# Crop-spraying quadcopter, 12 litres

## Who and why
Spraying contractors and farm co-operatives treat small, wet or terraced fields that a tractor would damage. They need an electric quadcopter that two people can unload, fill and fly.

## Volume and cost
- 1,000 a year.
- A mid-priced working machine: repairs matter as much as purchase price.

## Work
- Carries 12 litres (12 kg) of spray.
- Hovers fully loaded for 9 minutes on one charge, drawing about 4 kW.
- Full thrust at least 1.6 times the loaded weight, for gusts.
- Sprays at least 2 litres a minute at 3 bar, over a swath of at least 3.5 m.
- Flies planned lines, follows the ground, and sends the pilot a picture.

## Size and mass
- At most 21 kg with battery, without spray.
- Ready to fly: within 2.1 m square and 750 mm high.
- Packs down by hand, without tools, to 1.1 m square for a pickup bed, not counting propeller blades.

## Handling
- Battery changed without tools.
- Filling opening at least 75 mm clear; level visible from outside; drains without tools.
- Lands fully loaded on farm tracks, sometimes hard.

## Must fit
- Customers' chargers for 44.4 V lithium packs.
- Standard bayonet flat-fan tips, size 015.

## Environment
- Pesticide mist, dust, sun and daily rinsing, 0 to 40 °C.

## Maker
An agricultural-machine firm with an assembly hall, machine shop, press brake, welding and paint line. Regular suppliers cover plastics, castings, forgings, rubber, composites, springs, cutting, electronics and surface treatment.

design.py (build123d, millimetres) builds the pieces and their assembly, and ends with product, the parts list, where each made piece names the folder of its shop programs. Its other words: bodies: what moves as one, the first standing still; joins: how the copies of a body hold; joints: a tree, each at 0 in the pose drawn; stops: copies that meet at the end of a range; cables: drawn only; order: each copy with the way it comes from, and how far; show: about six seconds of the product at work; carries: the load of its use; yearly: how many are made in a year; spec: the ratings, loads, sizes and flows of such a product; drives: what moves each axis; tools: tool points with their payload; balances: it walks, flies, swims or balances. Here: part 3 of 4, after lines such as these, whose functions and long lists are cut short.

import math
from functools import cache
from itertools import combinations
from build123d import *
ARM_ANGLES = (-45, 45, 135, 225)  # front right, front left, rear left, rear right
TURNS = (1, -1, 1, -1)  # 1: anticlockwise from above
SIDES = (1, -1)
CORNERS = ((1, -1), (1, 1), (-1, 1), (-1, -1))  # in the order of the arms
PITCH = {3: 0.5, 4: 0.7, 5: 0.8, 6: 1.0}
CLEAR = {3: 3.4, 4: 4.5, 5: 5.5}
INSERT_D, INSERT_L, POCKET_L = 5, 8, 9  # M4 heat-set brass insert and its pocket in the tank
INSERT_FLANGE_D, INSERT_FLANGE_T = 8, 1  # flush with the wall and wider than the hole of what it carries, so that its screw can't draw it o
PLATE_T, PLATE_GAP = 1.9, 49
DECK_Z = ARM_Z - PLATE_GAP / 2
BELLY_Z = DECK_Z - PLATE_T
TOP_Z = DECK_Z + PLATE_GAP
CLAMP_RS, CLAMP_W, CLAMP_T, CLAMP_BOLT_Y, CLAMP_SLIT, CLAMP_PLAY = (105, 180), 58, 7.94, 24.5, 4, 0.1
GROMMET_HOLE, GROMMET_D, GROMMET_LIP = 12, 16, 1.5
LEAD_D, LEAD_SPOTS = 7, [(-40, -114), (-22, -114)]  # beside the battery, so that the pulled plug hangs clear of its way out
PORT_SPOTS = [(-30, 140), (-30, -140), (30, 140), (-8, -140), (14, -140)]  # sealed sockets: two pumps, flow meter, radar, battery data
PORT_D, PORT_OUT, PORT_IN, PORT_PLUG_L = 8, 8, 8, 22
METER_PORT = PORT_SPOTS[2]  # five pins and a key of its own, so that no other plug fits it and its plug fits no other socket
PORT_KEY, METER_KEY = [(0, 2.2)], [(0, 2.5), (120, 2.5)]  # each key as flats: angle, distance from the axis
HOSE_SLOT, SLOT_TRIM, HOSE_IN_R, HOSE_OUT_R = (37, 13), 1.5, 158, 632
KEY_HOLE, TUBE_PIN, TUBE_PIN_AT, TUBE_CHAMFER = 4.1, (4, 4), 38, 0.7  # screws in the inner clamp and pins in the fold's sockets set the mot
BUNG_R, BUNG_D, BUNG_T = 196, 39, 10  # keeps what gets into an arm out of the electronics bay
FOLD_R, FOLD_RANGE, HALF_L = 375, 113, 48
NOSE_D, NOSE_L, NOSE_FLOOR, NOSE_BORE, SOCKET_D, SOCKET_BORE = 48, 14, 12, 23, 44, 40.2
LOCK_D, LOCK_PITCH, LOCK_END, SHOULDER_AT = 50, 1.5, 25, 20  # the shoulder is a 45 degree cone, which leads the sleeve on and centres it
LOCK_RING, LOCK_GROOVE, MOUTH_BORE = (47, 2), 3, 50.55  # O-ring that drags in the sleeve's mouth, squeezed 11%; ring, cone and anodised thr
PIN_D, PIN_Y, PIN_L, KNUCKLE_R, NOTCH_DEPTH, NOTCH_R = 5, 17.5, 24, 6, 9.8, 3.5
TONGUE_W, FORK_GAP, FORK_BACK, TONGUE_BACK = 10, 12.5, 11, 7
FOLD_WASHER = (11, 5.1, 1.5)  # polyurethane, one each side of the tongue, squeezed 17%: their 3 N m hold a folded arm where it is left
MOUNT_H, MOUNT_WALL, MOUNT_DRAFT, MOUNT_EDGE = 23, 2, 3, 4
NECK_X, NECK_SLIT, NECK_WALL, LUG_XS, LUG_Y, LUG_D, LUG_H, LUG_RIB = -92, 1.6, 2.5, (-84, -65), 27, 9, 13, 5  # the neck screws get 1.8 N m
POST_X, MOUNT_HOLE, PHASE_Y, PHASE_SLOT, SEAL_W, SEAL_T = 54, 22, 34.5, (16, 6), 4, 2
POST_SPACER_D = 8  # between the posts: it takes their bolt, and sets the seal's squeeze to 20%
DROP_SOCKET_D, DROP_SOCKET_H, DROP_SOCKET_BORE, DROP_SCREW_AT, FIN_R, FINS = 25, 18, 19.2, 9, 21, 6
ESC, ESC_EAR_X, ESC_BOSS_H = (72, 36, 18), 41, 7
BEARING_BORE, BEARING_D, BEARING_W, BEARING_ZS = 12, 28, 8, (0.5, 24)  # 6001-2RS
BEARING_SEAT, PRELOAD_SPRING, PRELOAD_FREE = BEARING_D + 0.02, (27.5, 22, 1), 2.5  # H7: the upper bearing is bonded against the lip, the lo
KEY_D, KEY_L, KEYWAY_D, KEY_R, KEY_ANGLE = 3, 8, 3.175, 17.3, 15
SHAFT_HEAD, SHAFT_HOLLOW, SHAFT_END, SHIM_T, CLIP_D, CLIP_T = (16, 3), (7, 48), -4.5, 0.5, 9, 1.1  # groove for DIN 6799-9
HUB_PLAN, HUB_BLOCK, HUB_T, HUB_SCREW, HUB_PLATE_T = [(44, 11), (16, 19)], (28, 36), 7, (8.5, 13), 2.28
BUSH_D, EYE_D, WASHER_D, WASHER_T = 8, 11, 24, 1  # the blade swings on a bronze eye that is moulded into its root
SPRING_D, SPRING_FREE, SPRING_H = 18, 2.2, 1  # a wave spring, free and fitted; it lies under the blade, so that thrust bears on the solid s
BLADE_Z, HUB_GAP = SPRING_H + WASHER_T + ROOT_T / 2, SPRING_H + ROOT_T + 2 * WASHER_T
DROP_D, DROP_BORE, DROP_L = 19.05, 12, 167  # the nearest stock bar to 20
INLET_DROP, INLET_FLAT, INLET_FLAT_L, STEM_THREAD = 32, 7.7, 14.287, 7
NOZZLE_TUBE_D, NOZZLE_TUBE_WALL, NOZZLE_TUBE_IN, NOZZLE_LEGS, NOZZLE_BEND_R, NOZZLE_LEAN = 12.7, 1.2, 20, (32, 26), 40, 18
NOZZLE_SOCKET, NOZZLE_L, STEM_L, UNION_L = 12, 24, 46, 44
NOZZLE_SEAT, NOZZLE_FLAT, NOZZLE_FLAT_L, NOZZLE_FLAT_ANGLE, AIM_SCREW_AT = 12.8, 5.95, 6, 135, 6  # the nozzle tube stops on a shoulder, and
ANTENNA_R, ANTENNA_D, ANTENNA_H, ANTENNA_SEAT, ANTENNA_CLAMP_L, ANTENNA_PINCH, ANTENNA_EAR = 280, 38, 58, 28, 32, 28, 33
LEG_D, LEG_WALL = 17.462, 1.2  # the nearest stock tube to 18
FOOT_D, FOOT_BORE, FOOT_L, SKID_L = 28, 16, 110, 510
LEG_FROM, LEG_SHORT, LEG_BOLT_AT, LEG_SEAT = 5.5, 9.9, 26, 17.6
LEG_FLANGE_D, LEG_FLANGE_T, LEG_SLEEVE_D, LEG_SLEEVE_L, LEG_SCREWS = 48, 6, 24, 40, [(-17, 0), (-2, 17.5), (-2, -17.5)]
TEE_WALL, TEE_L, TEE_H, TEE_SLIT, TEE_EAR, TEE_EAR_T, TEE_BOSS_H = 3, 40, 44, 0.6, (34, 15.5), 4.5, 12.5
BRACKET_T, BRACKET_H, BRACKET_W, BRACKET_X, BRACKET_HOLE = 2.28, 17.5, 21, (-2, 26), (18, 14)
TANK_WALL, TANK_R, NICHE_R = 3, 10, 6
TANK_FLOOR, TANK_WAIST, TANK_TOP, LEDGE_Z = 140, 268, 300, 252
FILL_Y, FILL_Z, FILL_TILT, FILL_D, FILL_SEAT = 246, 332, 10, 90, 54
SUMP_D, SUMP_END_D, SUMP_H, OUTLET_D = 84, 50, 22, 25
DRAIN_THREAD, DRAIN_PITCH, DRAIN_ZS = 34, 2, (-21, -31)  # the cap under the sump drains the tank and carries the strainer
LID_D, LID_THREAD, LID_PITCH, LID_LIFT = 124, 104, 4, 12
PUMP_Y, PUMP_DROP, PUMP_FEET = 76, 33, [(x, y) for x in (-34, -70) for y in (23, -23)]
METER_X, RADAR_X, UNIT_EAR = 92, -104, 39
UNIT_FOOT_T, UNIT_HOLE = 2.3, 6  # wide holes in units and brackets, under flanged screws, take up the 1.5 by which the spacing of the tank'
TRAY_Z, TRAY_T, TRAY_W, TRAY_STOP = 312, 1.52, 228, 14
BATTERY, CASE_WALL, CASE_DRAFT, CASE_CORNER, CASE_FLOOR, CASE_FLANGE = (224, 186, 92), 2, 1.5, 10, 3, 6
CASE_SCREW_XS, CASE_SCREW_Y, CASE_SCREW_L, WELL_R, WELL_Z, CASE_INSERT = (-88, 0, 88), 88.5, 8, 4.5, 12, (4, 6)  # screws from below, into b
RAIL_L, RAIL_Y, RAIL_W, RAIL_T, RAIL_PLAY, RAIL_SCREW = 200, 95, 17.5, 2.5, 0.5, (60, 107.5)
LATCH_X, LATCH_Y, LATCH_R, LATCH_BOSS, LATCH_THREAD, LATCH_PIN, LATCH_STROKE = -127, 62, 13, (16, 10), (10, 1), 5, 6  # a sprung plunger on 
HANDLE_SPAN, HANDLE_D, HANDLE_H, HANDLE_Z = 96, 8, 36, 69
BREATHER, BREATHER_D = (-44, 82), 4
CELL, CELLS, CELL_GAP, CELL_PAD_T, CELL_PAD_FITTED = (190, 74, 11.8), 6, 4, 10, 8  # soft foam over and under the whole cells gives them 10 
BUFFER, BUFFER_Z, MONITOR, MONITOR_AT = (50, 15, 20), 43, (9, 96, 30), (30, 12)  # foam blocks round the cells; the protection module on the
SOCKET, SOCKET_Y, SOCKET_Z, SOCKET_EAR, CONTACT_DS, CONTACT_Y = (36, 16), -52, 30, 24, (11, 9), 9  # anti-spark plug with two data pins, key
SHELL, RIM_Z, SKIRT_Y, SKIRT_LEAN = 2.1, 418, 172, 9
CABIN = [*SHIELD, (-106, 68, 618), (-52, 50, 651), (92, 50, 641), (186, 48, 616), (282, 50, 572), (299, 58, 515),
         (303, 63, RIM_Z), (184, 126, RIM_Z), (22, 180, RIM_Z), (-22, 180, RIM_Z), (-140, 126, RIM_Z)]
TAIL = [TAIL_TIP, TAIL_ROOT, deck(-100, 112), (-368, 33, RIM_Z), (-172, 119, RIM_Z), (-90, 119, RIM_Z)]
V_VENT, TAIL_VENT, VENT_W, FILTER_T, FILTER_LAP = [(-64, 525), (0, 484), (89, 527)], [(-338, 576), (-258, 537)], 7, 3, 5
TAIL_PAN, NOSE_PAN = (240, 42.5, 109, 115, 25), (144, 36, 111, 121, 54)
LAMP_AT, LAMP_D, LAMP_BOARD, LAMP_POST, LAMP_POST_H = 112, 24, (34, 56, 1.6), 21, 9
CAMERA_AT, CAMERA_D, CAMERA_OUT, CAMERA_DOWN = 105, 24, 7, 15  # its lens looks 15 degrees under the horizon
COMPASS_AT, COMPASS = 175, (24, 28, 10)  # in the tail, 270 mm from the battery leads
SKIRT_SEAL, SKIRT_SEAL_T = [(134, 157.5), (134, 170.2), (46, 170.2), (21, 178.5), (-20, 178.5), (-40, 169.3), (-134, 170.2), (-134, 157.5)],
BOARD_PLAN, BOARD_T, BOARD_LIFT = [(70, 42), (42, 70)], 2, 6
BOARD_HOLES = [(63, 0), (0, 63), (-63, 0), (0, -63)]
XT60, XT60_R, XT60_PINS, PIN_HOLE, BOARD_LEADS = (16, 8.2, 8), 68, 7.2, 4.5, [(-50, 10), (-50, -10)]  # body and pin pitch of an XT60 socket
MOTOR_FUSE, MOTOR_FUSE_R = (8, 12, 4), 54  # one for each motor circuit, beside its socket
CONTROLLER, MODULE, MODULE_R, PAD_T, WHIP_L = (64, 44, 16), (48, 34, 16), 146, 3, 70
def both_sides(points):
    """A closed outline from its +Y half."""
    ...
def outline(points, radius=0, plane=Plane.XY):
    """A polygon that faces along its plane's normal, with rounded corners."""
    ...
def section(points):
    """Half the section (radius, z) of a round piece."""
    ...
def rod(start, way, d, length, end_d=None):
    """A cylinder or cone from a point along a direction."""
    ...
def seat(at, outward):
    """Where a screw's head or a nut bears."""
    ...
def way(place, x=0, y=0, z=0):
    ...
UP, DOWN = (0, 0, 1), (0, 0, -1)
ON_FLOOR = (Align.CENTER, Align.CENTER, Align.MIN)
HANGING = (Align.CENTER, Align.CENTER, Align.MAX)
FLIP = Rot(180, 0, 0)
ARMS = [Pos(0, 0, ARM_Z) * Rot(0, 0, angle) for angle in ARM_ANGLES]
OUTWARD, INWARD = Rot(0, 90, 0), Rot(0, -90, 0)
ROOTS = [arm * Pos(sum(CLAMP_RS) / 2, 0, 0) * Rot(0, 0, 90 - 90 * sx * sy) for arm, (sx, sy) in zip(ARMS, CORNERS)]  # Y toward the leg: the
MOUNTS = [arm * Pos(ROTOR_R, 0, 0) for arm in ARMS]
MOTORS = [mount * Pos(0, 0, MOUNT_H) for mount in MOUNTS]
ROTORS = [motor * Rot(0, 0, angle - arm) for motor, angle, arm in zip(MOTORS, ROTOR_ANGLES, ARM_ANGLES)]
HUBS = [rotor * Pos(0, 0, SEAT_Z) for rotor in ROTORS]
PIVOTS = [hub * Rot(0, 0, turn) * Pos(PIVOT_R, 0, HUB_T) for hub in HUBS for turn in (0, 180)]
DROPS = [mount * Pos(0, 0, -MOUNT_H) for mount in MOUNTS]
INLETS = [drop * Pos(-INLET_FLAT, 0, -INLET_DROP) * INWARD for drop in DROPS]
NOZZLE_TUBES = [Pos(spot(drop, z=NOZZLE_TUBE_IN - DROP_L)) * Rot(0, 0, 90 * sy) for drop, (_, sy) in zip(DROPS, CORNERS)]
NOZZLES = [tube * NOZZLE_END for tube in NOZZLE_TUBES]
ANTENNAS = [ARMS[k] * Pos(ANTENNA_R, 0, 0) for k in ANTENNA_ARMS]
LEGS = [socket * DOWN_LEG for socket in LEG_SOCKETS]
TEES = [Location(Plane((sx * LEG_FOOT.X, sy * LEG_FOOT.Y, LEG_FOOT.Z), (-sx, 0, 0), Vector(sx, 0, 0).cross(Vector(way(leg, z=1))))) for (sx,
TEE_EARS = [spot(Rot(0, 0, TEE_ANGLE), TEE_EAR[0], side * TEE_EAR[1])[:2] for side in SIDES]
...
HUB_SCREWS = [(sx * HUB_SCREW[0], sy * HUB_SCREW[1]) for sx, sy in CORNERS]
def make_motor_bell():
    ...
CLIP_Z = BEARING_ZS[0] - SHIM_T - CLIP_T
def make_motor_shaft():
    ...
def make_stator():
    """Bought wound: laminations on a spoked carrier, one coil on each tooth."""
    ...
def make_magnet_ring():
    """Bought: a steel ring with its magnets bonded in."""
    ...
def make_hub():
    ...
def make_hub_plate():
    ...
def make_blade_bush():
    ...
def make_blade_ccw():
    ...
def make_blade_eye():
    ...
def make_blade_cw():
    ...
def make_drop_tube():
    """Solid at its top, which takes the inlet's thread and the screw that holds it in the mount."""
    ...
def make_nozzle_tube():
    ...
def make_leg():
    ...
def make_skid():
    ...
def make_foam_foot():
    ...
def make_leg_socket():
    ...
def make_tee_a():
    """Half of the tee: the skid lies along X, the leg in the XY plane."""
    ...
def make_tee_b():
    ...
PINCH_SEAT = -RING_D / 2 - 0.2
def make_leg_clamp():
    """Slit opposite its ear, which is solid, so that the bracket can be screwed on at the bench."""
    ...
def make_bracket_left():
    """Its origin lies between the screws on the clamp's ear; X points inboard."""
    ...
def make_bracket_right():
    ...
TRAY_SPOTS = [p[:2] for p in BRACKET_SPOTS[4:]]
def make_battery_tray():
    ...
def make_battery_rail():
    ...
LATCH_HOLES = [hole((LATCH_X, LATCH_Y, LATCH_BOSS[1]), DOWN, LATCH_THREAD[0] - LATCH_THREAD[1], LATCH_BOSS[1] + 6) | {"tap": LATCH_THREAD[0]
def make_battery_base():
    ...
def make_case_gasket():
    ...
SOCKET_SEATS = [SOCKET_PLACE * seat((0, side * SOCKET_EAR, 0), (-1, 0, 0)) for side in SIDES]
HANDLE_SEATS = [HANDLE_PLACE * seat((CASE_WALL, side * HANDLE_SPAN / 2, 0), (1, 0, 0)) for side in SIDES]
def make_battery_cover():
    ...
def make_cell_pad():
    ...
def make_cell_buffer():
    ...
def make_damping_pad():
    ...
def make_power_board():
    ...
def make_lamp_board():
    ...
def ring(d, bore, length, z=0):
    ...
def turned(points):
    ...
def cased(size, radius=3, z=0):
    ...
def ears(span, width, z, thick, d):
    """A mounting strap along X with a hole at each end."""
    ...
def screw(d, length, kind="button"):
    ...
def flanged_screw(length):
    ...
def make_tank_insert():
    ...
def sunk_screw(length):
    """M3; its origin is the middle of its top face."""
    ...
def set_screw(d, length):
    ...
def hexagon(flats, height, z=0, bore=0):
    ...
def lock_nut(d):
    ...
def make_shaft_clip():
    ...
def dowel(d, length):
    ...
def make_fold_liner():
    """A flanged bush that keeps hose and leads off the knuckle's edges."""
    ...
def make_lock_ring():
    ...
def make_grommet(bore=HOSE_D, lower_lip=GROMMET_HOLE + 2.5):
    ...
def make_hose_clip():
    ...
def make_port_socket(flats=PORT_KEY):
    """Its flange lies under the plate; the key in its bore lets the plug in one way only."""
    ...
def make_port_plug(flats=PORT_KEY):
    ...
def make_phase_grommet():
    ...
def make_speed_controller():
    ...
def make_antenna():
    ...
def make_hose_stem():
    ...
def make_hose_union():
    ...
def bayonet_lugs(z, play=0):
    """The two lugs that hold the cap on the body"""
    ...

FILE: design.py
def make_nozzle_body():
    """Its compression nut grips a 1/2 inch tube, so that the fan stays as it is set; the diaphragm check valve sticks out sideways."""
    grip, valve_z = NOZZLE_TUBE_D / 2 - 0.04, -9
    with BuildPart() as body:
        revolve(section([(0, NOZZLE_SOCKET), (9.5, NOZZLE_SOCKET), (9.5, 2), (10.5, 0), (10.5, 6 - NOZZLE_L), (7.5, 4 - NOZZLE_L), (7.5, -NOZZLE_L - 8), (0, -NOZZLE_L - 8)]), Axis.Z)
        add([hexagon(20, NOZZLE_SOCKET - 4, 3), bayonet_lugs(-NOZZLE_L)])
        add([rod((0, 0, valve_z), (1, 0, 0), 18, 20), rod((18, 0, valve_z), (1, 0, 0), 28, 14), rod((32, 0, valve_z), (1, 0, 0), 22, 5, 14)])
        revolve(section([(0, NOZZLE_SOCKET), (grip, NOZZLE_SOCKET), (grip, 0), (3, 0), (3, -NOZZLE_L - 8), (0, -NOZZLE_L - 8)]), Axis.Z, mode=Mode.SUBTRACT)
    return body.part


def make_nozzle_cap():
    """The bayonet cap with its flat-fan tip."""
    with BuildPart() as cap:
        Box(8, 34, 13, align=HANGING)
        fillet(cap.edges().filter_by(Axis.X), 3)
        revolve(section([(0, 0), (12, 0), (12, -14), (9, -18), (5, -18), (5, -21), (3.5, -23), (0, -23)]), Axis.Z)
        revolve(section([(0, 0), (7.5, 0), (7.5, -8), (3, -8), (3, -19), (0.6, -21), (0.6, -23), (0, -23)]), Axis.Z, mode=Mode.SUBTRACT)
        add(bayonet_lugs(0, 0.04), mode=Mode.SUBTRACT)
        with Locations((0, 0, -23)):
            Box(12, 1, 2.4, mode=Mode.SUBTRACT)
    return cap.part


def make_skid_plug():
    r = LEG_D / 2 - LEG_WALL + 0.04
    ribs = [point for z in (-12, -8.5, -5) for point in ((r - 1, z), (r, z + 1.5), (r, z + 2.5), (r - 1, z + 2.5))]
    return turned([(r - 2, -12), *ribs, (r - 1, 0), (FOOT_D / 2 - 1, 0), (FOOT_D / 2 - 2, 4), (FOOT_D / 2 - 7, 8), (0, 9), (0, 4), (r - 2, 4)])


def make_fill_neck():
    bore = FILL_D / 2 - 2.2
    return turned([(bore, -5), (FILL_D / 2 - 0.7, -5), (FILL_D / 2 - 0.2, 0), (FILL_SEAT, 0), (FILL_SEAT, 3), (LID_THREAD / 2, 3), (LID_THREAD / 2, 3 + LID_LIFT),
                   (LID_THREAD / 2 - 4, 3 + LID_LIFT), (bore, 3)])


def make_fill_lid():
    top = LID_LIFT + 6
    with BuildPart() as lid:
        revolve(section([(LID_THREAD / 2, 4), (LID_D / 2, 4), (LID_D / 2, top - 3), (LID_D / 2 - 4, top), (13, top), (11, top + 5), (0, top + 5), (0, top - 3), (LID_THREAD / 2, top - 3)]), Axis.Z)
        with PolarLocations(LID_D / 2 + 5, 16):
            Cylinder(8, 2 * top, align=ON_FLOOR, mode=Mode.SUBTRACT)
        Cylinder(1, 2 * top, align=ON_FLOOR, mode=Mode.SUBTRACT)  # breather
    return lid.part


PORT_Z = TANK_FLOOR - PUMP_DROP
OUTLET_PORT, PUMP_PORT, HEAD_X, METER_SIZE, RADAR_SIZE = 23, 32, (-10, 18), (56, 60, 30), (64, 70, 24)
HEAD_SCREWS, HEAD_THREAD = [(sx * 16, sy * 17) for sx, sy in CORNERS], 9


def make_tank_outlet():
    z, spigot, body, end = SUMP_H - PUMP_DROP, OUTLET_D / 2 - 0.2, DRAIN_THREAD / 2, DRAIN_ZS[1]
    with BuildPart() as outlet:
        revolve(section([(0, TANK_WALL), (spigot, TANK_WALL), (spigot, 0), (21, 0), (21, -2.5), (body, -2.5), (body, end), (0, end)]), Axis.Z)
        add(rod((0, -OUTLET_PORT, z), (0, 1, 0), 16, 2 * OUTLET_PORT))
        bore = section([(0, TANK_WALL), (10.1, TANK_WALL), (10.1, -2), (14, -4), (14, end), (0, end)])
        revolve(bore, Axis.Z, mode=Mode.SUBTRACT)
        add(rod((0, -OUTLET_PORT, z), (0, 1, 0), 9, 2 * OUTLET_PORT), mode=Mode.SUBTRACT)
    return outlet.part


def make_drain_cap():
    """Liquid falls into its strainer and passes the mesh in the windows, so that the dirt comes out with the cap."""
    (top, end), r = DRAIN_ZS, DRAIN_THREAD / 2
    with BuildPart() as cap:
        revolve(section([(0, end - 3), (r + 3, end - 3), (r + 4, end - 2), (r + 4, top), (r, top), (r, end), (10, end), (10, 1), (8.5, 1), (8.5, end), (0, end)]), Axis.Z)
        with Locations((0, 0, end - 3)), PolarLocations(r + 6, 12):
            Cylinder(3, top - end + 3, align=ON_FLOOR, mode=Mode.SUBTRACT)
        with Locations((0, 0, end + 4)), PolarLocations(9, 4):
            Box(5, 9, -end - 8, align=ON_FLOOR, mode=Mode.SUBTRACT)
    return cap.part


def make_pump():
    """Hangs from its foot; the head stands at x = 0, the motor behind it."""
    z = -PUMP_DROP
    with BuildPart() as pump:
        with BuildSketch():
            with Locations((-52, 0)):
                RectangleRounded(48, 58, 5)
            with Locations(*PUMP_FEET):
                Circle(UNIT_HOLE / 2, mode=Mode.SUBTRACT)
        extrude(amount=-UNIT_FOOT_T)
        with Locations((-52, 0, 0)):
            Box(44, 16, PUMP_DROP, align=HANGING)
        with BuildSketch(Plane.YZ.offset(-24)), Locations((0, z)):
            RectangleRounded(46, 48, 9)
        extrude(amount=24 + HEAD_X[0])
        add([rod((-78, 0, z), (1, 0, 0), 34, 56), rod((-112, 0, z), (1, 0, 0), 50, 34)])
        add([rod((-109, 0, z), (1, 0, 0), 44, 28), rod((-81, 0, z), (1, 0, 0), 8.06, 46), rod((-36, 0, z), (1, 0, 0), 24, 14)], mode=Mode.SUBTRACT)
        add([rod((HEAD_X[0], y, z + up), (-1, 0, 0), 3, HEAD_THREAD) for y, up in HEAD_SCREWS], mode=Mode.SUBTRACT)
    return pump.part


def make_pump_head():
    """The 12 mm inlet faces -Y and the 8 mm outlet +Y; the cap in front holds the bypass valve between them."""
    with BuildPart() as head:
        with BuildSketch(Plane.YZ.offset(HEAD_X[0])):
            RectangleRounded(46, 48, 9)
        extrude(amount=HEAD_X[1] - HEAD_X[0])
        add([rod((0, 0, 0), (0, -1, 0), 18, PUMP_PORT), rod((0, 0, 0), (0, 1, 0), 14, PUMP_PORT), rod((HEAD_X[1], 0, 0), (1, 0, 0), 16, 8)])
        add([rod((HEAD_X[0], y, z), (1, 0, 0), CLEAR[3], HEAD_X[1] - HEAD_X[0]) for y, z in HEAD_SCREWS], mode=Mode.SUBTRACT)
        add([rod((0, 0, 0), (0, -1, 0), 9, PUMP_PORT), rod((0, 0, 0), (0, 1, 0), 6, PUMP_PORT)], mode=Mode.SUBTRACT)
    return head.part


def make_pump_rotor():
    """The motor's bell and shaft, with the eccentric that works the diaphragms."""
    z = -PUMP_DROP
    with BuildPart() as rotor:
        add([rod((-108, 0, z), (1, 0, 0), 42, 26.8), rod((-82, 0, z), (1, 0, 0), 8, 50), rod((-35.8, 0, z + 1.5), (1, 0, 0), 19, 8)])
    return rotor.part


def make_flow_meter():
    length, width, height = METER_SIZE
    with BuildPart() as meter:
        add([cased(METER_SIZE, 6, -height), ears(UNIT_EAR, 12, -UNIT_FOOT_T, UNIT_FOOT_T, UNIT_HOLE)])
        add([rod((x, -width / 2 - 10, -20), (0, 1, 0), 14, width + 20) for x in (-14, 14)])
        add([rod((0, side * 16, -height), DOWN, 14, 10) for side in SIDES])
    return meter.part


def make_radar():
    with BuildPart() as radar:
        add(cased(RADAR_SIZE, 8, -RADAR_SIZE[2]))
        chamfer(radar.edges().group_by(Axis.Z)[0], 4)
        add(ears(UNIT_EAR, 12, -UNIT_FOOT_T, UNIT_FOOT_T, UNIT_HOLE))
    return radar.part


CAMERA_EYE, CAMERA_WAY = Vector(0, 0, -SHELL - CAMERA_OUT), Vector(way(Rot(0, NOSE_PAN[1] + CAMERA_DOWN, 0), x=1))


def make_camera():
    """Its body seals on the pan's floor, and its ball head stands out below."""
    d = CAMERA_D - 0.4
    with BuildPart() as camera:
        with Locations(CAMERA_EYE):
            Sphere(d / 2)
        add([cased((30, 30, 18)), Rot(0, 0, 90) * ears(LAMP_POST, 8, LAMP_POST_H, LAMP_BOARD[2], 3.2), rod(CAMERA_EYE, UP, d, -CAMERA_EYE.Z)])
        add(rod(CAMERA_EYE + CAMERA_WAY * 9, CAMERA_WAY, 8, 4, 18), mode=Mode.SUBTRACT)
    return camera.part


def make_compass():
    with BuildPart() as compass:
        add([cased(COMPASS, 3, LAMP_POST_H - 4), Rot(0, 0, 90) * ears(LAMP_POST, 8, LAMP_POST_H, LAMP_BOARD[2], 3.2)])
    return compass.part


def make_cell_stack():
    with BuildPart() as stack:
        for k in range(CELLS):
            with BuildSketch(Plane.YZ), Locations((0, (k + 0.5) * CELL[2])):
                RectangleRounded(CELL[1], CELL[2], 2)
            extrude(amount=CELL[0] / 2, both=True)
    return stack.part


def make_battery_socket():
    """Its flange and seal lie inside the cover's wall, so that pulling the plug presses them home."""
    with BuildPart() as socket:
        for size, start, length in ((SOCKET, -3, 15), ((2 * SOCKET_EAR + 9, SOCKET[1] + 6), CASE_WALL, 6)):
            with BuildSketch(Plane.YZ.offset(start)):
                SlotOverall(*size)
            extrude(amount=length)
        add([rod((-3, side * CONTACT_Y, 0), (1, 0, 0), d, 12) for side, d in zip(SIDES, CONTACT_DS)], mode=Mode.SUBTRACT)
        add([rod((CASE_WALL, side * SOCKET_EAR, 0), (1, 0, 0), 3, 6) for side in SIDES], mode=Mode.SUBTRACT)
    return socket.part


def make_battery_handle():
    half, reach = HANDLE_SPAN / 2, HANDLE_D / 2 - HANDLE_H
    with BuildPart() as handle:
        with BuildLine():
            FilletPolyline((0, -half), (reach, -half), (reach, half), (0, half), radius=12)
        with BuildSketch(Plane.YZ), Locations((-half, 0)):
            Circle(HANDLE_D / 2)
        sweep()
        add([rod((0, side * half, 0), (-1, 0, 0), 4, 10) for side in SIDES], mode=Mode.SUBTRACT)
    return handle.part


LATCH_TOP, LATCH_COLLAR = 27, (7, 12, 2)  # the barrel's top; diameter, height and thickness of the collar that the spring pushes on


def make_latch_body():
    d, low, thick = LATCH_COLLAR
    with BuildPart() as body:
        add([rod((0, 0, 0.5), UP, LATCH_THREAD[0], LATCH_TOP - 0.5), hexagon(12, 5, LATCH_BOSS[1])])
        add([rod((0, 0, 0), UP, LATCH_PIN + 0.06, LATCH_TOP), rod((0, 0, low - 1), UP, d + 0.2, 1 + thick + LATCH_STROKE)], mode=Mode.SUBTRACT)
    return body.part


def make_latch_pin():
    (d, low, thick), r, tip = LATCH_COLLAR, LATCH_PIN / 2, 1 - LATCH_STROKE
    knob = [(5.5, LATCH_TOP), (5.5, LATCH_TOP + 6), (10.5, LATCH_TOP + 9), (10.5, LATCH_TOP + 12), (7, LATCH_TOP + 14), (0, LATCH_TOP + 14)]
    return turned([(0, tip), (r - 1.2, tip), (r, tip + 1.2), (r, low), (d / 2, low), (d / 2, low + thick), (r, low + thick), (r, LATCH_TOP), *knob])


def make_battery_plug():
    with BuildPart() as plug:
        with Locations((-3, 0, 0)):
            Box(26, SOCKET[0] + 4, 22, align=(Align.MAX, Align.CENTER, Align.CENTER))
        fillet(plug.edges().filter_by(Axis.Y), 4)
        add([rod((-3, side * CONTACT_Y, 0), (1, 0, 0), d, 11) for side, d in zip(SIDES, CONTACT_DS)])
    return plug.part


def xt60(grow, z, height):
    """The keyed outline of an XT60 connector."""
    x, y = XT60[0] / 2 + grow, XT60[1] / 2 + grow
    with BuildPart() as body:
        extrude(outline(both_sides([(x, y - 2.5), (x - 2.5, y), (-x, y)]), plane=Plane.XY.offset(z)), height)
    return body.part


def make_arm_socket():
    with BuildPart() as socket:
        add([xt60(0, 0, XT60[2]), xt60(-1, XT60[2], 7), *[rod((side * XT60_PINS / 2, 0, 0), DOWN, PIN_HOLE - 0.3, BOARD_T + 1) for side in SIDES]])
    return socket.part


def make_arm_plug():
    with BuildPart() as plug:
        add(xt60(0, XT60[2], 16))
        add(xt60(-1.03, XT60[2], 7), mode=Mode.SUBTRACT)
    return plug.part


def make_module(size=MODULE):
    with BuildPart() as module:
        add(cased(size))
        chamfer(module.edges().group_by(Axis.Z)[-1], 1)
        with Locations(*[(side * size[0] / 2, 0, size[2] / 2) for side in SIDES]):
            Box(3, size[1] - 12, 6)  # plug rows
    return module.part


def make_radio_link():
    with BuildPart() as radio:
        add(make_module())
        add([rod((-MODULE[0] / 2 + 10, side * 9, MODULE[2] - 4), (-0.6, side * 0.35, 1), 7, WHIP_L, 5) for side in SIDES])
    return radio.part


if __name__ == "__main__":
    fold = Pos(FOLD_R, 0, 0)
    across_arm = Rot(90, 90, 0)  # a profile's Z along the arm, its Y upward
    arm_clamp, stub_tube, arm_tube = make_arm_clamp(), make_stub_tube(), make_arm_tube()
    fork, tongue, sleeve, fold_pin, liner = make_fold_fork(), make_fold_tongue(), make_lock_sleeve(), dowel(PIN_D, PIN_L), make_fold_liner()
    root_web, lock_ring, slot_trim, key, hose_clip, lead_grip = make_root_web(), make_lock_ring(), make_slot_trim(), dowel(KEY_D, KEY_L), make_hose_clip(), make_grommet(LEAD_D, GROMMET_HOLE + 1.2)

    upper_mount, lower_mount, mount_seal, controller = make_upper_mount(), make_lower_mount(), make_mount_seal(), make_speed_controller()
    motor_base, stator, magnet_ring, bell, shaft = make_motor_base(), make_stator(), make_magnet_ring(), make_motor_bell(), make_motor_shaft()
    bearing_inner, bearing_outer, bearing_spacer = ring(17.1, BEARING_BORE, BEARING_W), ring(BEARING_D, 17.7, BEARING_W), make_bearing_spacer()
    shim, shaft_clip, phase_grommet, post_spacer = ring(17, BEARING_BORE + 0.1, SHIM_T), make_shaft_clip(), make_phase_grommet(), ring(POST_SPACER_D, 4.3, NECK_SLIT)
    inner_spacer, preload_spring, fold_washer, tube_pin, bung = make_inner_spacer(), ring(*PRELOAD_SPRING), ring(*FOLD_WASHER, -FOLD_WASHER[2] / 2), dowel(*TUBE_PIN), make_arm_bung()
    skirt_seal, arm_seal, port_socket, port_nut, port_plug = make_skirt_seal(), make_arm_seal(), make_port_socket(), hexagon(13, 4, 0, PORT_D), make_port_plug()
    blade_eye, aim_screw, pump_head, cell_pad, cell_buffer = make_blade_eye(), set_screw(3, 4), make_pump_head(), make_cell_pad(), make_cell_buffer()
    case_insert, case_screw, handle_washer = ring(CASE_INSERT[0], 3, CASE_INSERT[1], -CASE_INSERT[1]), sunk_screw(CASE_SCREW_L), ring(9, 4.3, 0.8)
    hub, hub_plate, bush, washer = make_hub(), make_hub_plate(), make_blade_bush(), ring(WASHER_D, BUSH_D + 0.1, WASHER_T)
    blade_ccw, blade_cw, wave_spring = make_blade_ccw(), make_blade_cw(), ring(SPRING_D, BUSH_D + 0.2, SPRING_H)
    drop_tube, nozzle_tube, nozzle_body, nozzle_cap, stem, union = make_drop_tube(), make_nozzle_tube(), make_nozzle_body(), make_nozzle_cap(), make_hose_stem(), make_hose_union()
    antenna_clamp, antenna = make_antenna_clamp(), make_antenna()
    leg_socket, leg, skid, tee_a, tee_b, foam_foot, skid_plug = make_leg_socket(), make_leg(), make_skid(), make_tee_a(), make_tee_b(), make_foam_foot(), make_skid_plug()
    leg_clamp, bracket_left, bracket_right = make_leg_clamp(), make_bracket_left(), make_bracket_right()
    spacer, block, grommet, board_spacer = make_plate_spacer(), make_canopy_block(), make_grommet(), ring(6, 3.2, BOARD_LIFT)
    insert, unit_screw, pump, pump_rotor = make_tank_insert(), flanged_screw(10), make_pump(), make_pump_rotor()
    rail, cell_stack, damping_pad, module = make_battery_rail(), make_cell_stack(), make_damping_pad(), make_module()
    vent_filter, tail_filter, arm_socket, arm_plug, motor_fuse = make_vent_filter(), make_tail_filter(), make_arm_socket(), make_arm_plug(), cased(MOTOR_FUSE, 1)
    blade_places = [(pivot * Pos(0, 0, BLADE_Z), TURNS[k // 2]) for k, pivot in enumerate(PIVOTS)]
    assembly = Compound(children=[
        Pos(0, 0, BELLY_Z) * make_lower_plate(),  # Lower plate-1
        Pos(0, 0, TOP_Z) * make_top_plate(),  # Top plate-1
        *[root * Pos(r - sum(CLAMP_RS) / 2, 0, 0) * across_arm * Pos(0, 0, -CLAMP_T / 2) * arm_clamp for root in ROOTS for r in CLAMP_RS],  # Arm clamp
        *[root * Pos(0, CLAMP_T / 2 - CLAMP_BOLT_Y, 0) * Rot(90, 0, 0) * root_web for root in ROOTS],  # Root web
        *[Pos(x, y, z) * turn * screw(4, 8) for z, turn in ((BELLY_Z, FLIP), (TOP_Z + PLATE_T, Pos())) for x, y in WEB_SPOTS],  # Web screw
        *[Pos(x, y, TOP_Z + PLATE_T) * screw(4, 35, "cap") for x, y in PINCH_SPOTS],  # Clamp bolt
        *[Pos(x, y, BELLY_Z) * FLIP * screw(4, 8) for x, y in PINCH_SPOTS + BACK_SPOTS],  # Foot screw
        *[Pos(x, y, TOP_Z + PLATE_T) * screw(4, 8) for x, y in BACK_SPOTS],  # Plate screw
        *[Pos(x, y, z) * turn * screw(4, 8) for z, turn in ((BELLY_Z, FLIP), (TOP_Z + PLATE_T, Pos())) for x, y in KEY_SPOTS],  # Key screw
        *[Pos(x, y, DECK_Z) * spacer for x, y in SPACER_SPOTS],  # Plate spacer
        *[Pos(x, y, z) * turn * screw(3, 8) for z, turn in ((BELLY_Z, FLIP), (TOP_Z + PLATE_T, Pos())) for x, y in SPACER_SPOTS],  # Spacer screw
        *[Pos(x, y, BELLY_Z) * grommet for x, y in GROMMET_SPOTS],  # Grommet
        *[Pos(x, y, BELLY_Z) * lead_grip for x, y in LEAD_SPOTS],  # Lead grip
        *[Pos(x, y, BELLY_Z) * port_socket for x, y in PORT_SPOTS if (x, y) != METER_PORT],  # Port socket
        Pos(*METER_PORT, BELLY_Z) * make_port_socket(METER_KEY),  # Meter socket-1
        *[Pos(x, y, DECK_Z) * port_nut for x, y in PORT_SPOTS],  # Port nut
        *[Pos(x, y, BELLY_Z) * port_plug for x, y in PORT_SPOTS if (x, y) != METER_PORT],  # Port plug
        Pos(*METER_PORT, BELLY_Z) * make_port_plug(METER_KEY),  # Meter plug-1
        *[Pos(0, 0, BELLY_Z - SKIRT_SEAL_T / 2) * turn * Pos(0, 0, -SKIRT_SEAL_T / 2) * skirt_seal for turn in (Pos(), FLIP)],  # Skirt seal
        *[place * arm_seal for place in ARM_SEALS],  # Arm seal
        *[place * block for place in BLOCKS],  # Canopy block
        *[Pos(x, y, BELLY_Z) * FLIP * screw(3, 8) for x, y in BLOCK_SPOTS],  # Block screw
        make_canopy(),  # Canopy-1
        make_tail_window(),  # Tail window-1
        *[place * vent_filter for place in filter_places(V_VENT, CABIN)],  # Vent filter
        *[place * tail_filter for place in filter_places(TAIL_VENT, TAIL)],  # Tail filter
        *[place * screw(3, 8) for place in CANOPY_SEATS],  # Canopy screw
        TAIL_PLACE * make_tail_pan(),  # Tail pan-1
        NOSE_PLACE * make_nose_pan(),  # Nose pan-1
        TAIL_PLACE * pan_trim(TAIL_PAN, TAIL_PLACE),  # Tail trim-1
        NOSE_PLACE * pan_trim(NOSE_PAN, NOSE_PLACE),  # Nose trim-1
        *[Pos(x, y, BELLY_Z) * FLIP * screw(3, 10) for x, y in PAN_SPOTS],  # Pan screw
        *[Pos(x, y, DECK_Z + SHELL) * lock_nut(3) for x, y in PAN_SPOTS],  # Pan nut
        LAMP * make_lamp_lens(),  # Lamp lens-1
        LAMP * Pos(0, 0, LAMP_POST_H + LAMP_BOARD[2]) * FLIP * make_lamp_board(),  # Lamp board-1
        CAMERA * make_camera(),  # Camera-1
        COMPASS_PLACE * make_compass(),  # Compass-1
        *[place * Pos(0, side * LAMP_POST, LAMP_POST_H + LAMP_BOARD[2]) * screw(2.9, 9.5, "pan") for place in (LAMP, CAMERA, COMPASS_PLACE) for side in SIDES],  # Post screw
        BOARD * make_power_board(),  # Power board-1
        *[Pos(x, y, DECK_Z) * board_spacer for x, y in BOARD_HOLES],  # Board spacer
        *[BOARD * Pos(x, y, BOARD_T) * screw(3, 16) for x, y in BOARD_HOLES],  # Board screw
        *[Pos(x, y, BELLY_Z) * FLIP * lock_nut(3) for x, y in BOARD_HOLES],  # Board nut
        *[place * arm_socket for place in ARM_SOCKETS],  # Arm socket
        *[place * arm_plug for place in ARM_SOCKETS],  # Arm plug
        *[BOARD * Rot(0, 0, angle) * Pos(MOTOR_FUSE_R, 0, BOARD_T) * motor_fuse for angle in ARM_ANGLES],  # Motor fuse
        *[place * damping_pad for place in (BOARD * Pos(0, 0, BOARD_T), *MODULES)],  # Damping pad
        BOARD * Pos(0, 0, BOARD_T + PAD_T) * make_module(CONTROLLER),  # Flight controller-1
        MODULES[0] * Pos(0, 0, PAD_T) * module,  # Positioning unit-1
        MODULES[1] * Pos(0, 0, PAD_T) * module,  # Pump driver-1
        MODULES[2] * Pos(0, 0, PAD_T) * make_radio_link(),  # Radio link-1
        *[arm * stub_tube for arm in ARMS],  # Stub tube
        *[arm * fold * OUTWARD * fork for arm in ARMS],  # Fold fork
        *[arm * fold * INWARD * tongue for arm in ARMS],  # Fold tongue
        *[arm * fold * Pos(0, PIN_Y, -PIN_L / 2) * fold_pin for arm in ARMS],  # Fold pin
        *[arm * fold * Pos(0, PIN_Y, side * (TONGUE_W + FORK_GAP) / 4) * fold_washer for arm in ARMS for side in SIDES],  # Fold washer
        *[arm * fold * Pos(side * TUBE_PIN_AT, 0, SOCKET_D / 2 - 0.1 - TUBE_PIN[1]) * tube_pin for arm in ARMS for side in (-1, 1)],  # Tube pin
        *[arm * Pos(BUNG_R, 0, 0) * bung for arm in ARMS],  # Arm bung
        *[arm * fold * side * liner for arm in ARMS for side in (OUTWARD, INWARD)],  # Fold liner
        *[arm * fold * OUTWARD * sleeve for arm in ARMS],  # Lock sleeve
        *[arm * fold * OUTWARD * Pos(0, 0, LOCK_END + LOCK_GROOVE / 2) * lock_ring for arm in ARMS],  # Lock ring
        *[arm * arm_tube for arm in ARMS],  # Arm tube
        *[arm * Pos(r, 0, 0) * slot_trim for arm in ARMS for r in (HOSE_IN_R, HOSE_OUT_R)],  # Slot trim
        *[place * across_arm * antenna_clamp for place in ANTENNAS],  # Antenna clamp
        *[place * seat((0, 5, -ANTENNA_PINCH), (0, 1, 0)) * screw(4, 16) for place in ANTENNAS],  # Antenna bolt
        *[place * seat((0, -5, -ANTENNA_PINCH), (0, -1, 0)) * lock_nut(4) for place in ANTENNAS],  # Antenna nut
        *[place * Pos(0, 0, ANTENNA_SEAT) * antenna for place in ANTENNAS],  # Antenna
        *[mount * upper_mount for mount in MOUNTS],  # Upper mount
        *[mount * Pos(0, PHASE_Y, MOUNT_ROOM) * phase_grommet for mount in MOUNTS],  # Phase grommet
        *[mount * FLIP * lower_mount for mount in MOUNTS],  # Lower mount
        *[mount * Pos(0, 0, -SEAL_T / 2) * mount_seal for mount in MOUNTS],  # Mount seal
        *[mount * Pos(POST_X, 0, -NECK_SLIT / 2) * post_spacer for mount in MOUNTS],  # Post spacer
        *[mount * Pos(x, y, -LUG_H) * FLIP * screw(4, 25, "cap") for mount in MOUNTS for x, y in MOUNT_SCREWS],  # Neck screw
        *[mount * Pos(POST_X, 0, -MOUNT_H) * FLIP * screw(4, 30) for mount in MOUNTS],  # Post bolt
        *[mount * Pos(0, 0, -MOUNT_ROOM) * controller for mount in MOUNTS],  # Speed controller
        *[mount * Pos(side * ESC_EAR_X, 0, ESC_BOSS_H + 2 - MOUNT_ROOM) * screw(3, 8) for mount in MOUNTS for side in SIDES],  # Controller screw
        *[motor * motor_base for motor in MOTORS],  # Motor base
        *[mount * Pos(x, y, MOUNT_ROOM) * FLIP * screw(4, 8) for mount in MOUNTS for x, y in MOTOR_SCREWS],  # Motor screw
        *[motor * stator for motor in MOTORS],  # Stator
        *[motor * Pos(KEY_AT) * key for motor in MOTORS],  # Stator key
        *[motor * Pos(0, 0, z) * bearing_outer for motor in MOTORS for z in BEARING_ZS],  # Bearing outer
        *[motor * Pos(0, 0, z) * bearing_inner for motor in MOTORS for z in BEARING_ZS],  # Bearing inner
        *[motor * Pos(0, 0, BEARING_GAP_Z + PRELOAD_SPRING[2]) * bearing_spacer for motor in MOTORS],  # Bearing spacer
        *[motor * Pos(0, 0, BEARING_GAP_Z) * preload_spring for motor in MOTORS],  # Preload spring
        *[rotor * Pos(0, 0, BEARING_GAP_Z) * inner_spacer for rotor in ROTORS],  # Inner spacer
        *[rotor * shaft for rotor in ROTORS],  # Motor shaft
        *[rotor * bell for rotor in ROTORS],  # Motor bell
        *[rotor * magnet_ring for rotor in ROTORS],  # Magnet ring
        *[rotor * Pos(0, 0, BEARING_ZS[0] - SHIM_T) * shim for rotor in ROTORS],  # Shaft shim
        *[rotor * Pos(0, 0, CLIP_Z) * shaft_clip for rotor in ROTORS],  # Shaft clip
        *[place * hub for place in HUBS],  # Hub
        *[place * Pos(0, 0, HUB_T + HUB_GAP) * hub_plate for place in HUBS],  # Hub plate
        *[place * Pos(x, y, HUB_T + HUB_GAP + HUB_PLATE_T) * screw(4, 30) for place in HUBS for x, y in HUB_SCREWS],  # Hub screw
        *[pivot * bush for pivot in PIVOTS],  # Blade bush
        *[pivot * Pos(0, 0, z) * washer for pivot in PIVOTS for z in (SPRING_H, HUB_GAP - WASHER_T)],  # Blade washer
        *[pivot * wave_spring for pivot in PIVOTS],  # Wave spring
        *[pivot * Pos(0, 0, HUB_GAP + HUB_PLATE_T) * screw(5, 20) for pivot in PIVOTS],  # Pivot screw
        *[place * blade_ccw for place, turn in blade_places if turn > 0],  # Blade ccw
        *[place * blade_cw for place, turn in blade_places if turn < 0],  # Blade cw
        *[place * blade_eye for place, _ in blade_places],  # Blade eye
        *[place * drop_tube for place in DROPS],  # Drop tube
        *[place * seat((DROP_SOCKET_D / 2 + 0.4, 0, -DROP_SCREW_AT), (1, 0, 0)) * screw(4, 10) for place in DROPS],  # Drop screw
        *[place * stem for place in INLETS],  # Hose stem
        *[place * Pos(0, 0, STEM_L - 16) * union for place in INLETS],  # Hose union
        *[place * nozzle_tube for place in NOZZLE_TUBES],  # Nozzle tube
        *[place * seat((-NOZZLE_FLAT - 4, 0, AIM_SCREW_AT - DROP_L), (-1, 0, 0)) * aim_screw for place in DROPS],  # Aim screw
        *[place * nozzle_body for place in NOZZLES],  # Nozzle body
        *[place * Pos(0, 0, -NOZZLE_L) * nozzle_cap for place in NOZZLES],  # Nozzle cap
        *[place * leg_socket for place in LEGS],  # Leg socket
        *[Pos(x, y, DECK_Z) * screw(4, 8) for x, y in LEG_SPOTS],  # Socket screw
        *[place * Pos(0, 0, LEG_FROM) * leg for place in LEGS],  # Leg
        *[place * seat((0, LEG_SLEEVE_D / 2, LEG_BOLT_AT), (0, 1, 0)) * screw(4, 30) for place in LEGS],  # Leg bolt
        *[place * seat((0, -LEG_SLEEVE_D / 2, LEG_BOLT_AT), (0, -1, 0)) * lock_nut(4) for place in LEGS],  # Leg nut
        *[place * skid for place in SKIDS],  # Skid
        *[place * tee_a for place in TEES],  # Tee A
        *[place * tee_b for place in TEES],  # Tee B
        *[tee * Pos(x, y, TEE_EAR_T) * screw(3, 14) for tee in TEES for x, y in TEE_EARS],  # Tee screw
        *[tee * Pos(x, y, -TEE_EAR_T) * FLIP * lock_nut(3) for tee in TEES for x, y in TEE_EARS],  # Tee nut
        *[tee * Pos(0, 0, TEE_BOSS_H) * screw(3, 30) for tee in TEES],  # Skid bolt
        *[tee * Pos(0, 0, -TEE_BOSS_H) * FLIP * lock_nut(3) for tee in TEES],  # Skid nut
        *[place * turn * Pos(0, 0, SKID_L / 2 - FOOT_L) * foam_foot for place in SKIDS for turn in (Pos(), FLIP)],  # Foam foot
        *[place * turn * Pos(0, 0, SKID_L / 2) * skid_plug for place in SKIDS for turn in (Pos(), FLIP)],  # Skid plug
        *[place * Rot(90 - 90 * hand, 0, 0) * leg_clamp for place, hand in zip(LEG_CLAMPS, HANDS)],  # Leg clamp
        *[place * bracket_left for place, hand in zip(BRACKETS, HANDS) if hand > 0],  # Bracket left
        *[place * bracket_right for place, hand in zip(BRACKETS, HANDS) if hand < 0],  # Bracket right
        *[place * seat((x, hand * BRACKET_T, z), (0, hand, 0)) * screw(4, 12) for place, hand in zip(BRACKETS, HANDS) for x, z in EAR_SPOTS],  # Bracket screw
        *[place * seat((0, hand * PINCH_SEAT, 0), (0, -hand, 0)) * screw(4, 25) for place, hand in zip(LEG_CLAMPS, HANDS)],  # Pinch bolt
        *[place * hose_clip for place in CLIPS],  # Hose clip
        make_tank(),  # Tank-1
        *[Pos(p) * FLIP * insert for p in INSERT_SPOTS],  # Tank insert
        *[Pos(x, y, z - BRACKET_T) * FLIP * unit_screw for x, y, z in BRACKET_SPOTS[:4]],  # Tank screw
        *[Pos(x, y, z - UNIT_FOOT_T) * FLIP * unit_screw for x, y, z in UNIT_SPOTS],  # Unit screw
        FILL * make_fill_neck(),  # Fill neck-1
        FILL * make_fill_lid(),  # Fill lid-1
        OUTLET * make_tank_outlet(),  # Tank outlet-1
        OUTLET * make_drain_cap(),  # Drain cap-1
        *[place * pump for place in PUMPS],  # Pump
        *[place * pump_rotor for place in PUMPS],  # Pump rotor
        *[place * pump_head for place in PUMP_HEADS],  # Pump head
        *[place * seat((HEAD_X[1], y, z), (1, 0, 0)) * screw(3, 35, "cap") for place in PUMP_HEADS for y, z in HEAD_SCREWS],  # Head screw
        METER * make_flow_meter(),  # Flow meter-1
        RADAR * make_radar(),  # Terrain radar-1
        Pos(0, 0, TRAY_Z) * make_battery_tray(),  # Battery tray-1
        *[Pos(x, y, TRAY_Z - BRACKET_T) * FLIP * unit_screw for x, y in TRAY_SPOTS],  # Tray screw
        *[PACK * Pos(x, y, 0) * lock_nut(4) for x, y in TRAY_SPOTS],  # Tray nut
        *[PACK * Rot(0, 0, turn) * rail for turn in (0, 180)],  # Battery rail
        *[PACK * Pos(x, y, RAIL_T) * screw(3, 10) for x, y in RAIL_SPOTS],  # Rail screw
        *[Pos(x, y, TRAY_Z) * FLIP * lock_nut(3) for x, y in RAIL_SPOTS],  # Rail nut
        LATCH * make_latch_body(),  # Latch body-1
        LATCH * make_latch_pin(),  # Latch pin-1
        PACK * make_battery_base(),  # Battery base-1
        PACK * make_battery_cover(),  # Battery cover-1
        PACK * Pos(0, 0, CASE_FLOOR) * make_case_gasket(),  # Case gasket-1
        *[PACK * Pos(x, y, RIM_AT) * FLIP * case_insert for x, y in CASE_SPOTS],  # Case insert
        *[PACK * Pos(x, y, 0.2) * FLIP * case_screw for x, y in CASE_SPOTS],  # Case screw
        PACK * HANDLE_PLACE * make_battery_handle(),  # Battery handle-1
        *[PACK * place * handle_washer for place in HANDLE_SEATS],  # Handle washer
        *[PACK * place * Pos(0, 0, 0.8) * screw(4, 10) for place in HANDLE_SEATS],  # Handle screw
        *[PACK * place * screw(3, 8) for place in SOCKET_SEATS],  # Flange screw
        PACK * Pos(*BREATHER, CASE_FLOOR) * turned([(0, 0), (4.5, 0), (4.5, 0.3), (0, 0.3)]),  # Vent patch-1
        *[PACK * Pos(0, 0, z) * cell_pad for z in (CASE_FLOOR, BATTERY[2] - CASE_WALL - CELL_PAD_T)],  # Cell pad
        *[PACK * place * cell_buffer for place in BUFFERS],  # Cell buffer
        *[PACK * Pos(0, side * (CELL[1] + CELL_GAP) / 2, CELL_Z) * cell_stack for side in SIDES],  # Cell stack
        PACK * Pos(-(CELL[0] + MONITOR[0]) / 2, *MONITOR_AT) * cased(MONITOR, 1),  # Protection board-1
        PACK_PLUG * make_battery_socket(),  # Battery socket-1
        PACK_PLUG * make_battery_plug(),  # Battery plug-1
    ])


# ======== The product
BLACK, ANODISED, POWDERED, ORANGE, YELLOW = "black plastic", "black anodised", "black paint", "#d9431e plastic", "#f7a80d plastic"
ALU, SHEET_ALU, DIE_CAST, NYLON = "aluminium 6061-T6", "aluminium 5052-H32", "aluminium A380", "PA6-GF30"


def made(name, material, finish, **more):
    return {name: {"folder": name.lower().replace(" ", "_"), "material": material, "finish": finish, **more}}


def bought(name, what, finish, material, grams, **more):
    return {name: {"bought": what, "finish": finish, "material": material, "grams": grams, **more}}


def standard(what, *names, **more):
    return {name: {"bought": what, **more} for name in names}


def thread(male, d, pitch, z0, z1):
    return [{"male": male, "d": d, "pitch": pitch, "from": [0, 0, z0], "to": [0, 0, z1]}]


def tapping(d, pitch, start, end):
    return {"male": False, "d": d, "pitch": pitch, "from": start, "to": end}


PUMP = "diaphragm pump with brushless motor 12 V 40 W, 3.5 L/min, reversible head with 5 bar bypass valve"
MOTOR = "frameless brushless outrunner motor 8120, 100 rpm/V, 44.4 V 54 A 2700 W"
NOZZLE = "nozzle body with 1/2 inch compression nut, diaphragm check valve, bayonet cap and flat-fan tip 110-015"
LID = "vented tank lid with gasket and spin-weld neck"
SUMP = "spin-weld tank outlet with two 12 mm ports, empty sensor, and drain cap with gasket and 50 mesh strainer"
PLUNGER = "spring index plunger M10 x 1, pin 5 mm, stroke 6 mm, 6 to 18 N"
TRIM = "EPDM sponge edge trim for 2 mm panels, cut to length"
FLANGED_SCREW = ("flanged button head socket screw M4x10, ISO 7380-2", "stainless steel", "stainless steel 304", 1.6)
STAINLESS = {"material": "stainless steel 304"}
PIECES = {
    **made("Lower plate", "aluminium 7075-T6", ANODISED), **made("Top plate", "aluminium 7075-T6", ANODISED),
    **made("Skirt seal", "foam", "black foam"), **made("Arm seal", "foam", "black foam"),
    **made("Arm clamp", ALU, ANODISED), **made("Root web", ALU, ANODISED), **made("Plate spacer", ALU, "red anodised"), **made("Canopy block", ALU, "aluminium"),
    **made("Canopy", "ASA", YELLOW), **made("Tail window", "PC", "#17181c plastic"), **made("Vent filter", "foam", "black foam"), **made("Tail filter", "foam", "black foam"),
    **made("Tail pan", "ASA", BLACK), **made("Nose pan", "ASA", BLACK), **made("Lamp lens", "acrylic", "clear"),
    **made("Lamp board", "FR4", "green plastic"), **made("Power board", "FR4", BLACK), **made("Damping pad", "foam", "grey foam"),
    **made("Fold fork", ALU, ANODISED), **made("Fold tongue", ALU, ANODISED, threads=thread(True, LOCK_D, LOCK_PITCH, -NOSE_L, -LOCK_END)),
    **made("Lock sleeve", ALU, ANODISED, threads=thread(False, LOCK_D, LOCK_PITCH, *SLEEVE_THREAD[::-1])), **made("Antenna clamp", "aluminium 6063-T6", ANODISED),
    **made("Upper mount", DIE_CAST, POWDERED), **made("Lower mount", DIE_CAST, POWDERED), **made("Mount seal", "rubber EPDM", "black rubber"),
    **made("Motor base", ALU, ANODISED), **made("Bearing spacer", ALU, "aluminium"), **made("Inner spacer", ALU, "aluminium"),
    **made("Motor shaft", "stainless steel 303", "stainless steel"), **made("Motor bell", ALU, ANODISED),
    **made("Hub", "aluminium 7075-T6", ANODISED), **made("Hub plate", "aluminium 7075-T6", ANODISED), **made("Blade bush", "stainless steel 303", "stainless steel"),
    **made("Blade ccw", NYLON, BLACK), **made("Blade cw", NYLON, BLACK),
    **made("Drop tube", ALU, "#f2673a paint"), **made("Nozzle tube", "stainless steel 304", POWDERED),
    **made("Leg socket", DIE_CAST, POWDERED), **made("Leg", ALU, ANODISED), **made("Skid", ALU, ANODISED), **made("Tee A", NYLON, BLACK), **made("Tee B", NYLON, BLACK),
    **made("Foam foot", "foam", "black foam"), **made("Leg clamp", "aluminium 6063-T6", ANODISED), **made("Bracket left", SHEET_ALU, ANODISED), **made("Bracket right", SHEET_ALU, ANODISED),
    **made("Tank", "HDPE", "#f1efe6 plastic"), **made("Battery tray", SHEET_ALU, "aluminium"), **made("Battery rail", "HDPE", ORANGE),
    **made("Battery base", "PC-ABS V0", ORANGE, threads=[tapping(*LATCH_THREAD, LATCH_HOLES[0]["at"], (LATCH_X, LATCH_Y, 0))]), **made("Battery cover", "PC-ABS V0", ORANGE),
    **made("Case gasket", "foam", "black foam"), **made("Cell pad", "foam", "grey foam"), **made("Cell buffer", "foam", "grey foam"),
    **bought("Stub tube", "carbon-fibre tube 40 x 37 x 268", "#232326 plastic", "carbon fibre", 75), **bought("Arm tube", "carbon-fibre tube 40 x 37 x 323", "#232326 plastic", "carbon fibre", 90),
    **bought("Stator", MOTOR, "copper", "electrical steel M270-35A", 400), **bought("Magnet ring", MOTOR, "blackened steel", "steel", 190),
    **standard("BEARING 6001", "Bearing outer", "Bearing inner"), **standard("DIN6799 9", "Shaft clip", **STAINLESS),

    **bought("Shaft shim", "shim ring 12 x 17 x 0.5", "stainless steel", "stainless steel 304", 0.5), **bought("Blade washer", "PTFE washer 8 x 24 x 1", "white plastic", "PTFE", 0.6),
    **bought("Speed controller", "potted brushless speed controller 44.4 V 100 A", "dark grey plastic", "aluminium", 85),
    **bought("Antenna", "helical GNSS antenna 5 V with M6 stud", "#2a2528 plastic", "ASA", 30, threads=thread(True, 6, 1, 0, -6)),
    **bought("Hose stem", "stem adaptor M6 to 6 mm with sealing ring", "stainless steel", "stainless steel 316", 11, threads=thread(True, 6, 1, 0, -STEM_THREAD)),
    **bought("Fold liner", "flanged nylon bush 23 x 21", BLACK, "PA6", 1), **bought("Hose union", "push-in union 6 mm", BLACK, "acetal (POM)", 7),
    **bought("Nozzle body", NOZZLE, BLACK, "acetal (POM)", 24), **bought("Nozzle cap", NOZZLE, "#e8d52a plastic", "acetal (POM)", 7),
    **bought("Skid plug", "domed tube plug 15 mm", BLACK, "LDPE", 3), **bought("Grommet", "cable grommet 6 x 12 x 2", "black rubber", "rubber EPDM", 0.7),
    **bought("Phase grommet", "oval cable grommet 16 x 6 x 2", "black rubber", "rubber EPDM", 0.4), **bought("Slot trim", "rubber edge trim 1.5 mm", "black rubber", "rubber EPDM", 0.3),
    **bought("Lead grip", "strain-relief grommet for 7 mm cable, 12 x 2", "black rubber", "rubber EPDM", 0.8), **bought("Hose clip", "tube clip 17.5 mm with two open 7 mm eyes", BLACK, "PA6", 1.7),
    **bought("Vent patch", "vent membrane on a self-adhesive polyester ring, 9 mm", "white plastic", "PET", 0.1),
    **bought("Post spacer", "spacer ring 8 x 4.3 x 1.6", "stainless steel", "stainless steel 304", 0.5),
    **bought("Tail trim", TRIM, "black rubber", "foam", 12), **bought("Nose trim", TRIM, "black rubber", "foam", 10),
    **bought("Arm bung", "split sponge sealing insert for a 37 mm bore and four lines", "black foam", "foam", 2),
    **bought("Fold washer", "polyurethane washer 90 Shore A, 5 x 11 x 1.5", "black rubber", "TPU", 0.2), **bought("Blade eye", "sintered bronze bush 8 x 11 x 8", "bronze", "sintered bronze", 2.5),
    **bought("Preload spring", f"bearing preload wave spring 22 x 27.5, free height {PRELOAD_FREE}, 60 N at {PRELOAD_SPRING[2]}", "stainless steel", "stainless spring steel 301", 0.6),
    **bought("Port socket", "sealed keyed M8 panel socket, 4 pins, 60 V 4 A", BLACK, "PA6", 3, threads=thread(True, PORT_D, 1, 0, PORT_IN)),
    **bought("Port plug", "sealed keyed M8 cable plug, 4 pins, 60 V 4 A", BLACK, "PA6", 4), **standard("ISO4035 M8x1", "Port nut", **STAINLESS),
    **bought("Meter socket", "sealed B-coded M8 panel socket, 5 pins, 30 V 3 A", BLACK, "PA6", 3, threads=thread(True, PORT_D, 1, 0, PORT_IN)),
    **bought("Meter plug", "sealed B-coded M8 cable plug, 5 pins, 30 V 3 A", BLACK, "PA6", 4),
    **bought("Wave spring", f"wave spring 8.2 x {SPRING_D}, free height {SPRING_FREE}, 80 N at {SPRING_H}", "stainless steel", "stainless spring steel 301", 0.5),
    **bought("Fill neck", LID, "#f1efe6 plastic", "HDPE", 35, threads=thread(True, LID_THREAD, LID_PITCH, 3 + LID_LIFT, 3)),
    **bought("Fill lid", LID, BLACK, "PP", 55, threads=thread(False, LID_THREAD, LID_PITCH, 4, 3 + LID_LIFT)),
    **bought("Tank outlet", SUMP, "#cfc9a8 plastic", "HDPE", 22, threads=thread(True, DRAIN_THREAD, DRAIN_PITCH, *DRAIN_ZS[::-1])),
    **bought("Drain cap", SUMP, BLACK, "PP", 14, threads=thread(False, DRAIN_THREAD, DRAIN_PITCH, *DRAIN_ZS)),
    **bought("Pump", PUMP, BLACK, NYLON, 165,
             threads=[tapping(3, PITCH[3], (HEAD_X[0], y, z - PUMP_DROP), (HEAD_X[0] - HEAD_THREAD, y, z - PUMP_DROP)) for y, z in HEAD_SCREWS]),
    **bought("Pump head", PUMP, BLACK, NYLON, 56), **bought("Pump rotor", PUMP, "stainless steel", "stainless steel 420", 70),
    **bought("Flow meter", "two-channel flow meter 5 V with four 6 mm outlets", BLACK, "acetal (POM)", 70), **bought("Terrain radar", "24 GHz terrain radar 12 V 2 W", "dark grey plastic", "PC", 95),
    **bought("Cell stack", "lithium-polymer pouch cell stack 6S 22.2 V 18 Ah 15 C", "aluminium", "lithium polymer", 2140),
    **bought("Protection board", "12S battery protection module with 150 A time-lag fuse, balancer, thermistor, current shunt and CAN charge gauge", "green plastic", "FR4", 90),
    **bought("Battery socket", "sealed keyed anti-spark panel socket 60 V 180 A, 250 A peak, with two data pins", BLACK, "PA6", 26,
             threads=[tapping(3, PITCH[3], (CASE_WALL, side * SOCKET_EAR, 0), (CASE_WALL + 6, side * SOCKET_EAR, 0)) for side in SIDES]),
    **bought("Battery plug", "keyed anti-spark angled plug 60 V 180 A, 250 A peak, with two data pins", BLACK, "PA6", 34),
    **bought("Battery handle", "bow handle 8 mm, 96 mm centres, M4", ANODISED, "aluminium", 19,
             threads=[tapping(4, PITCH[4], (0, side * HANDLE_SPAN / 2, 0), (-10, side * HANDLE_SPAN / 2, 0)) for side in SIDES]),
    **bought("Arm socket", "XT60 board socket 60 A", "yellow plastic", "PA6", 4), **bought("Arm plug", "XT60 angled cable plug 60 A", "yellow plastic", "PA6", 4),
    **bought("Motor fuse", "time-lag board fuse 80 A 60 V", "white plastic", "PA6", 1),
    **bought("Flight controller", "flight controller 12 V 3 W with inertial sensors, barometer, battery input, current-limited ports and a separate stop gate on its motor outputs", "#2b2d30 paint", "aluminium", 70),
    **bought("Compass", "three-axis compass module 5 V 0.1 W", BLACK, "ABS", 8),
    **bought("Positioning unit", "dual-antenna RTK receiver 5 V 1.5 W", "#2b2d30 paint", "aluminium", 45),
    **bought("Radio link", "2.4 GHz control, telemetry and video link 12 V 4 W with two aerials and a stop output that holds its state when the link is lost", "#2b2d30 paint", "ABS", 45),
    **bought("Pump driver", "potted pump driver 60 V to 12 V 8 A, two channels", "#2b2d30 paint", "aluminium", 72), **bought("Camera", "sealed pilot's camera with ball head 5 V 1 W", BLACK, "ABS", 22),
    **bought("Board spacer", "nylon spacer 6 x 3.2 x 6", "white plastic", "PA6", 0.2),
    **bought("Latch body", PLUNGER, "stainless steel", "stainless steel 303", 12, threads=thread(True, *LATCH_THREAD, LATCH_BOSS[1], 0.5)), **bought("Latch pin", PLUNGER, BLACK, "stainless steel 303", 9),
    **bought("Tank insert", f"knurled brass heat-set insert M4x{INSERT_L} with flange {INSERT_FLANGE_D} x {INSERT_FLANGE_T}", "brass", "brass C360", 0.7, threads=thread(False, 4, PITCH[4], 0, -INSERT_L)),
    **standard("INSERT M3x6", "Case insert"), **standard("ISO2338 5x24", "Fold pin", **STAINLESS), **standard("ISO2338 4x4", "Tube pin", **STAINLESS),
    **standard("ISO2338 3x8", "Stator key", **STAINLESS), **standard("ORING 47x2", "Lock ring", material="rubber FKM"),
    # Machine screws without a lock nut go in with medium threadlocker; those in or through ASA, PC and PC-ABS, which it would crack, have a dry nylon patch instead
    **standard("ISO4762 M4x35", "Clamp bolt", **STAINLESS), **standard("ISO4762 M4x25", "Neck screw", **STAINLESS), **standard("ISO7380 M5x20", "Pivot screw", **STAINLESS),
    **standard("ISO4762 M3x35", "Head screw", **STAINLESS),
    **standard("ISO7380 M3x8", "Spacer screw", "Block screw", "Canopy screw", "Controller screw", "Flange screw", **STAINLESS), **standard("ISO7380 M3x10", "Pan screw", "Rail screw", **STAINLESS),
    **standard("ISO7380 M3x14", "Tee screw", **STAINLESS), **standard("ISO7380 M3x16", "Board screw", **STAINLESS), **standard("ISO7380 M3x30", "Skid bolt", **STAINLESS),
    **standard("ISO7380 M4x8", "Motor screw", "Socket screw", "Web screw", "Foot screw", "Plate screw", "Key screw", **STAINLESS),
    **standard("ISO7380 M4x10", "Drop screw", "Handle screw", **STAINLESS),
    **bought("Unit screw", *FLANGED_SCREW, threads=thread(True, 4, PITCH[4], 0, -10)),
    **bought("Tank screw", *FLANGED_SCREW, threads=thread(True, 4, PITCH[4], 0, -10)), **bought("Tray screw", *FLANGED_SCREW, threads=thread(True, 4, PITCH[4], 0, -10)),
    **standard("ISO7380 M4x16", "Antenna bolt", **STAINLESS), **standard("ISO7380 M4x12", "Bracket screw", **STAINLESS), **standard("ISO7380 M4x25", "Pinch bolt", **STAINLESS),
    **standard(f"ISO10642 M3x{CASE_SCREW_L}", "Case screw", **STAINLESS), **standard("ISO4026 M3x4", "Aim screw", **STAINLESS), **standard("ISO7089 M4", "Handle washer", **STAINLESS),
    **standard("ISO7380 M4x30", "Post bolt", "Leg bolt", "Hub screw", **STAINLESS), **standard("TAPPING 2.9x9.5", "Post screw", **STAINLESS),
    **standard("ISO10511 M4", "Antenna nut", "Leg nut", "Tray nut", **STAINLESS),
    **standard("ISO10511 M3", "Pan nut", "Board nut", "Tee nut", "Skid nut", "Rail nut", **STAINLESS),
}


def of(name, k, each=1):
    """The copies of a piece that belong to the k-th of several like units."""
    return [f"{name}-{k * each + i + 1}" for i in range(each)]


def one(name, k):
    return f"{name}-{k + 1}"
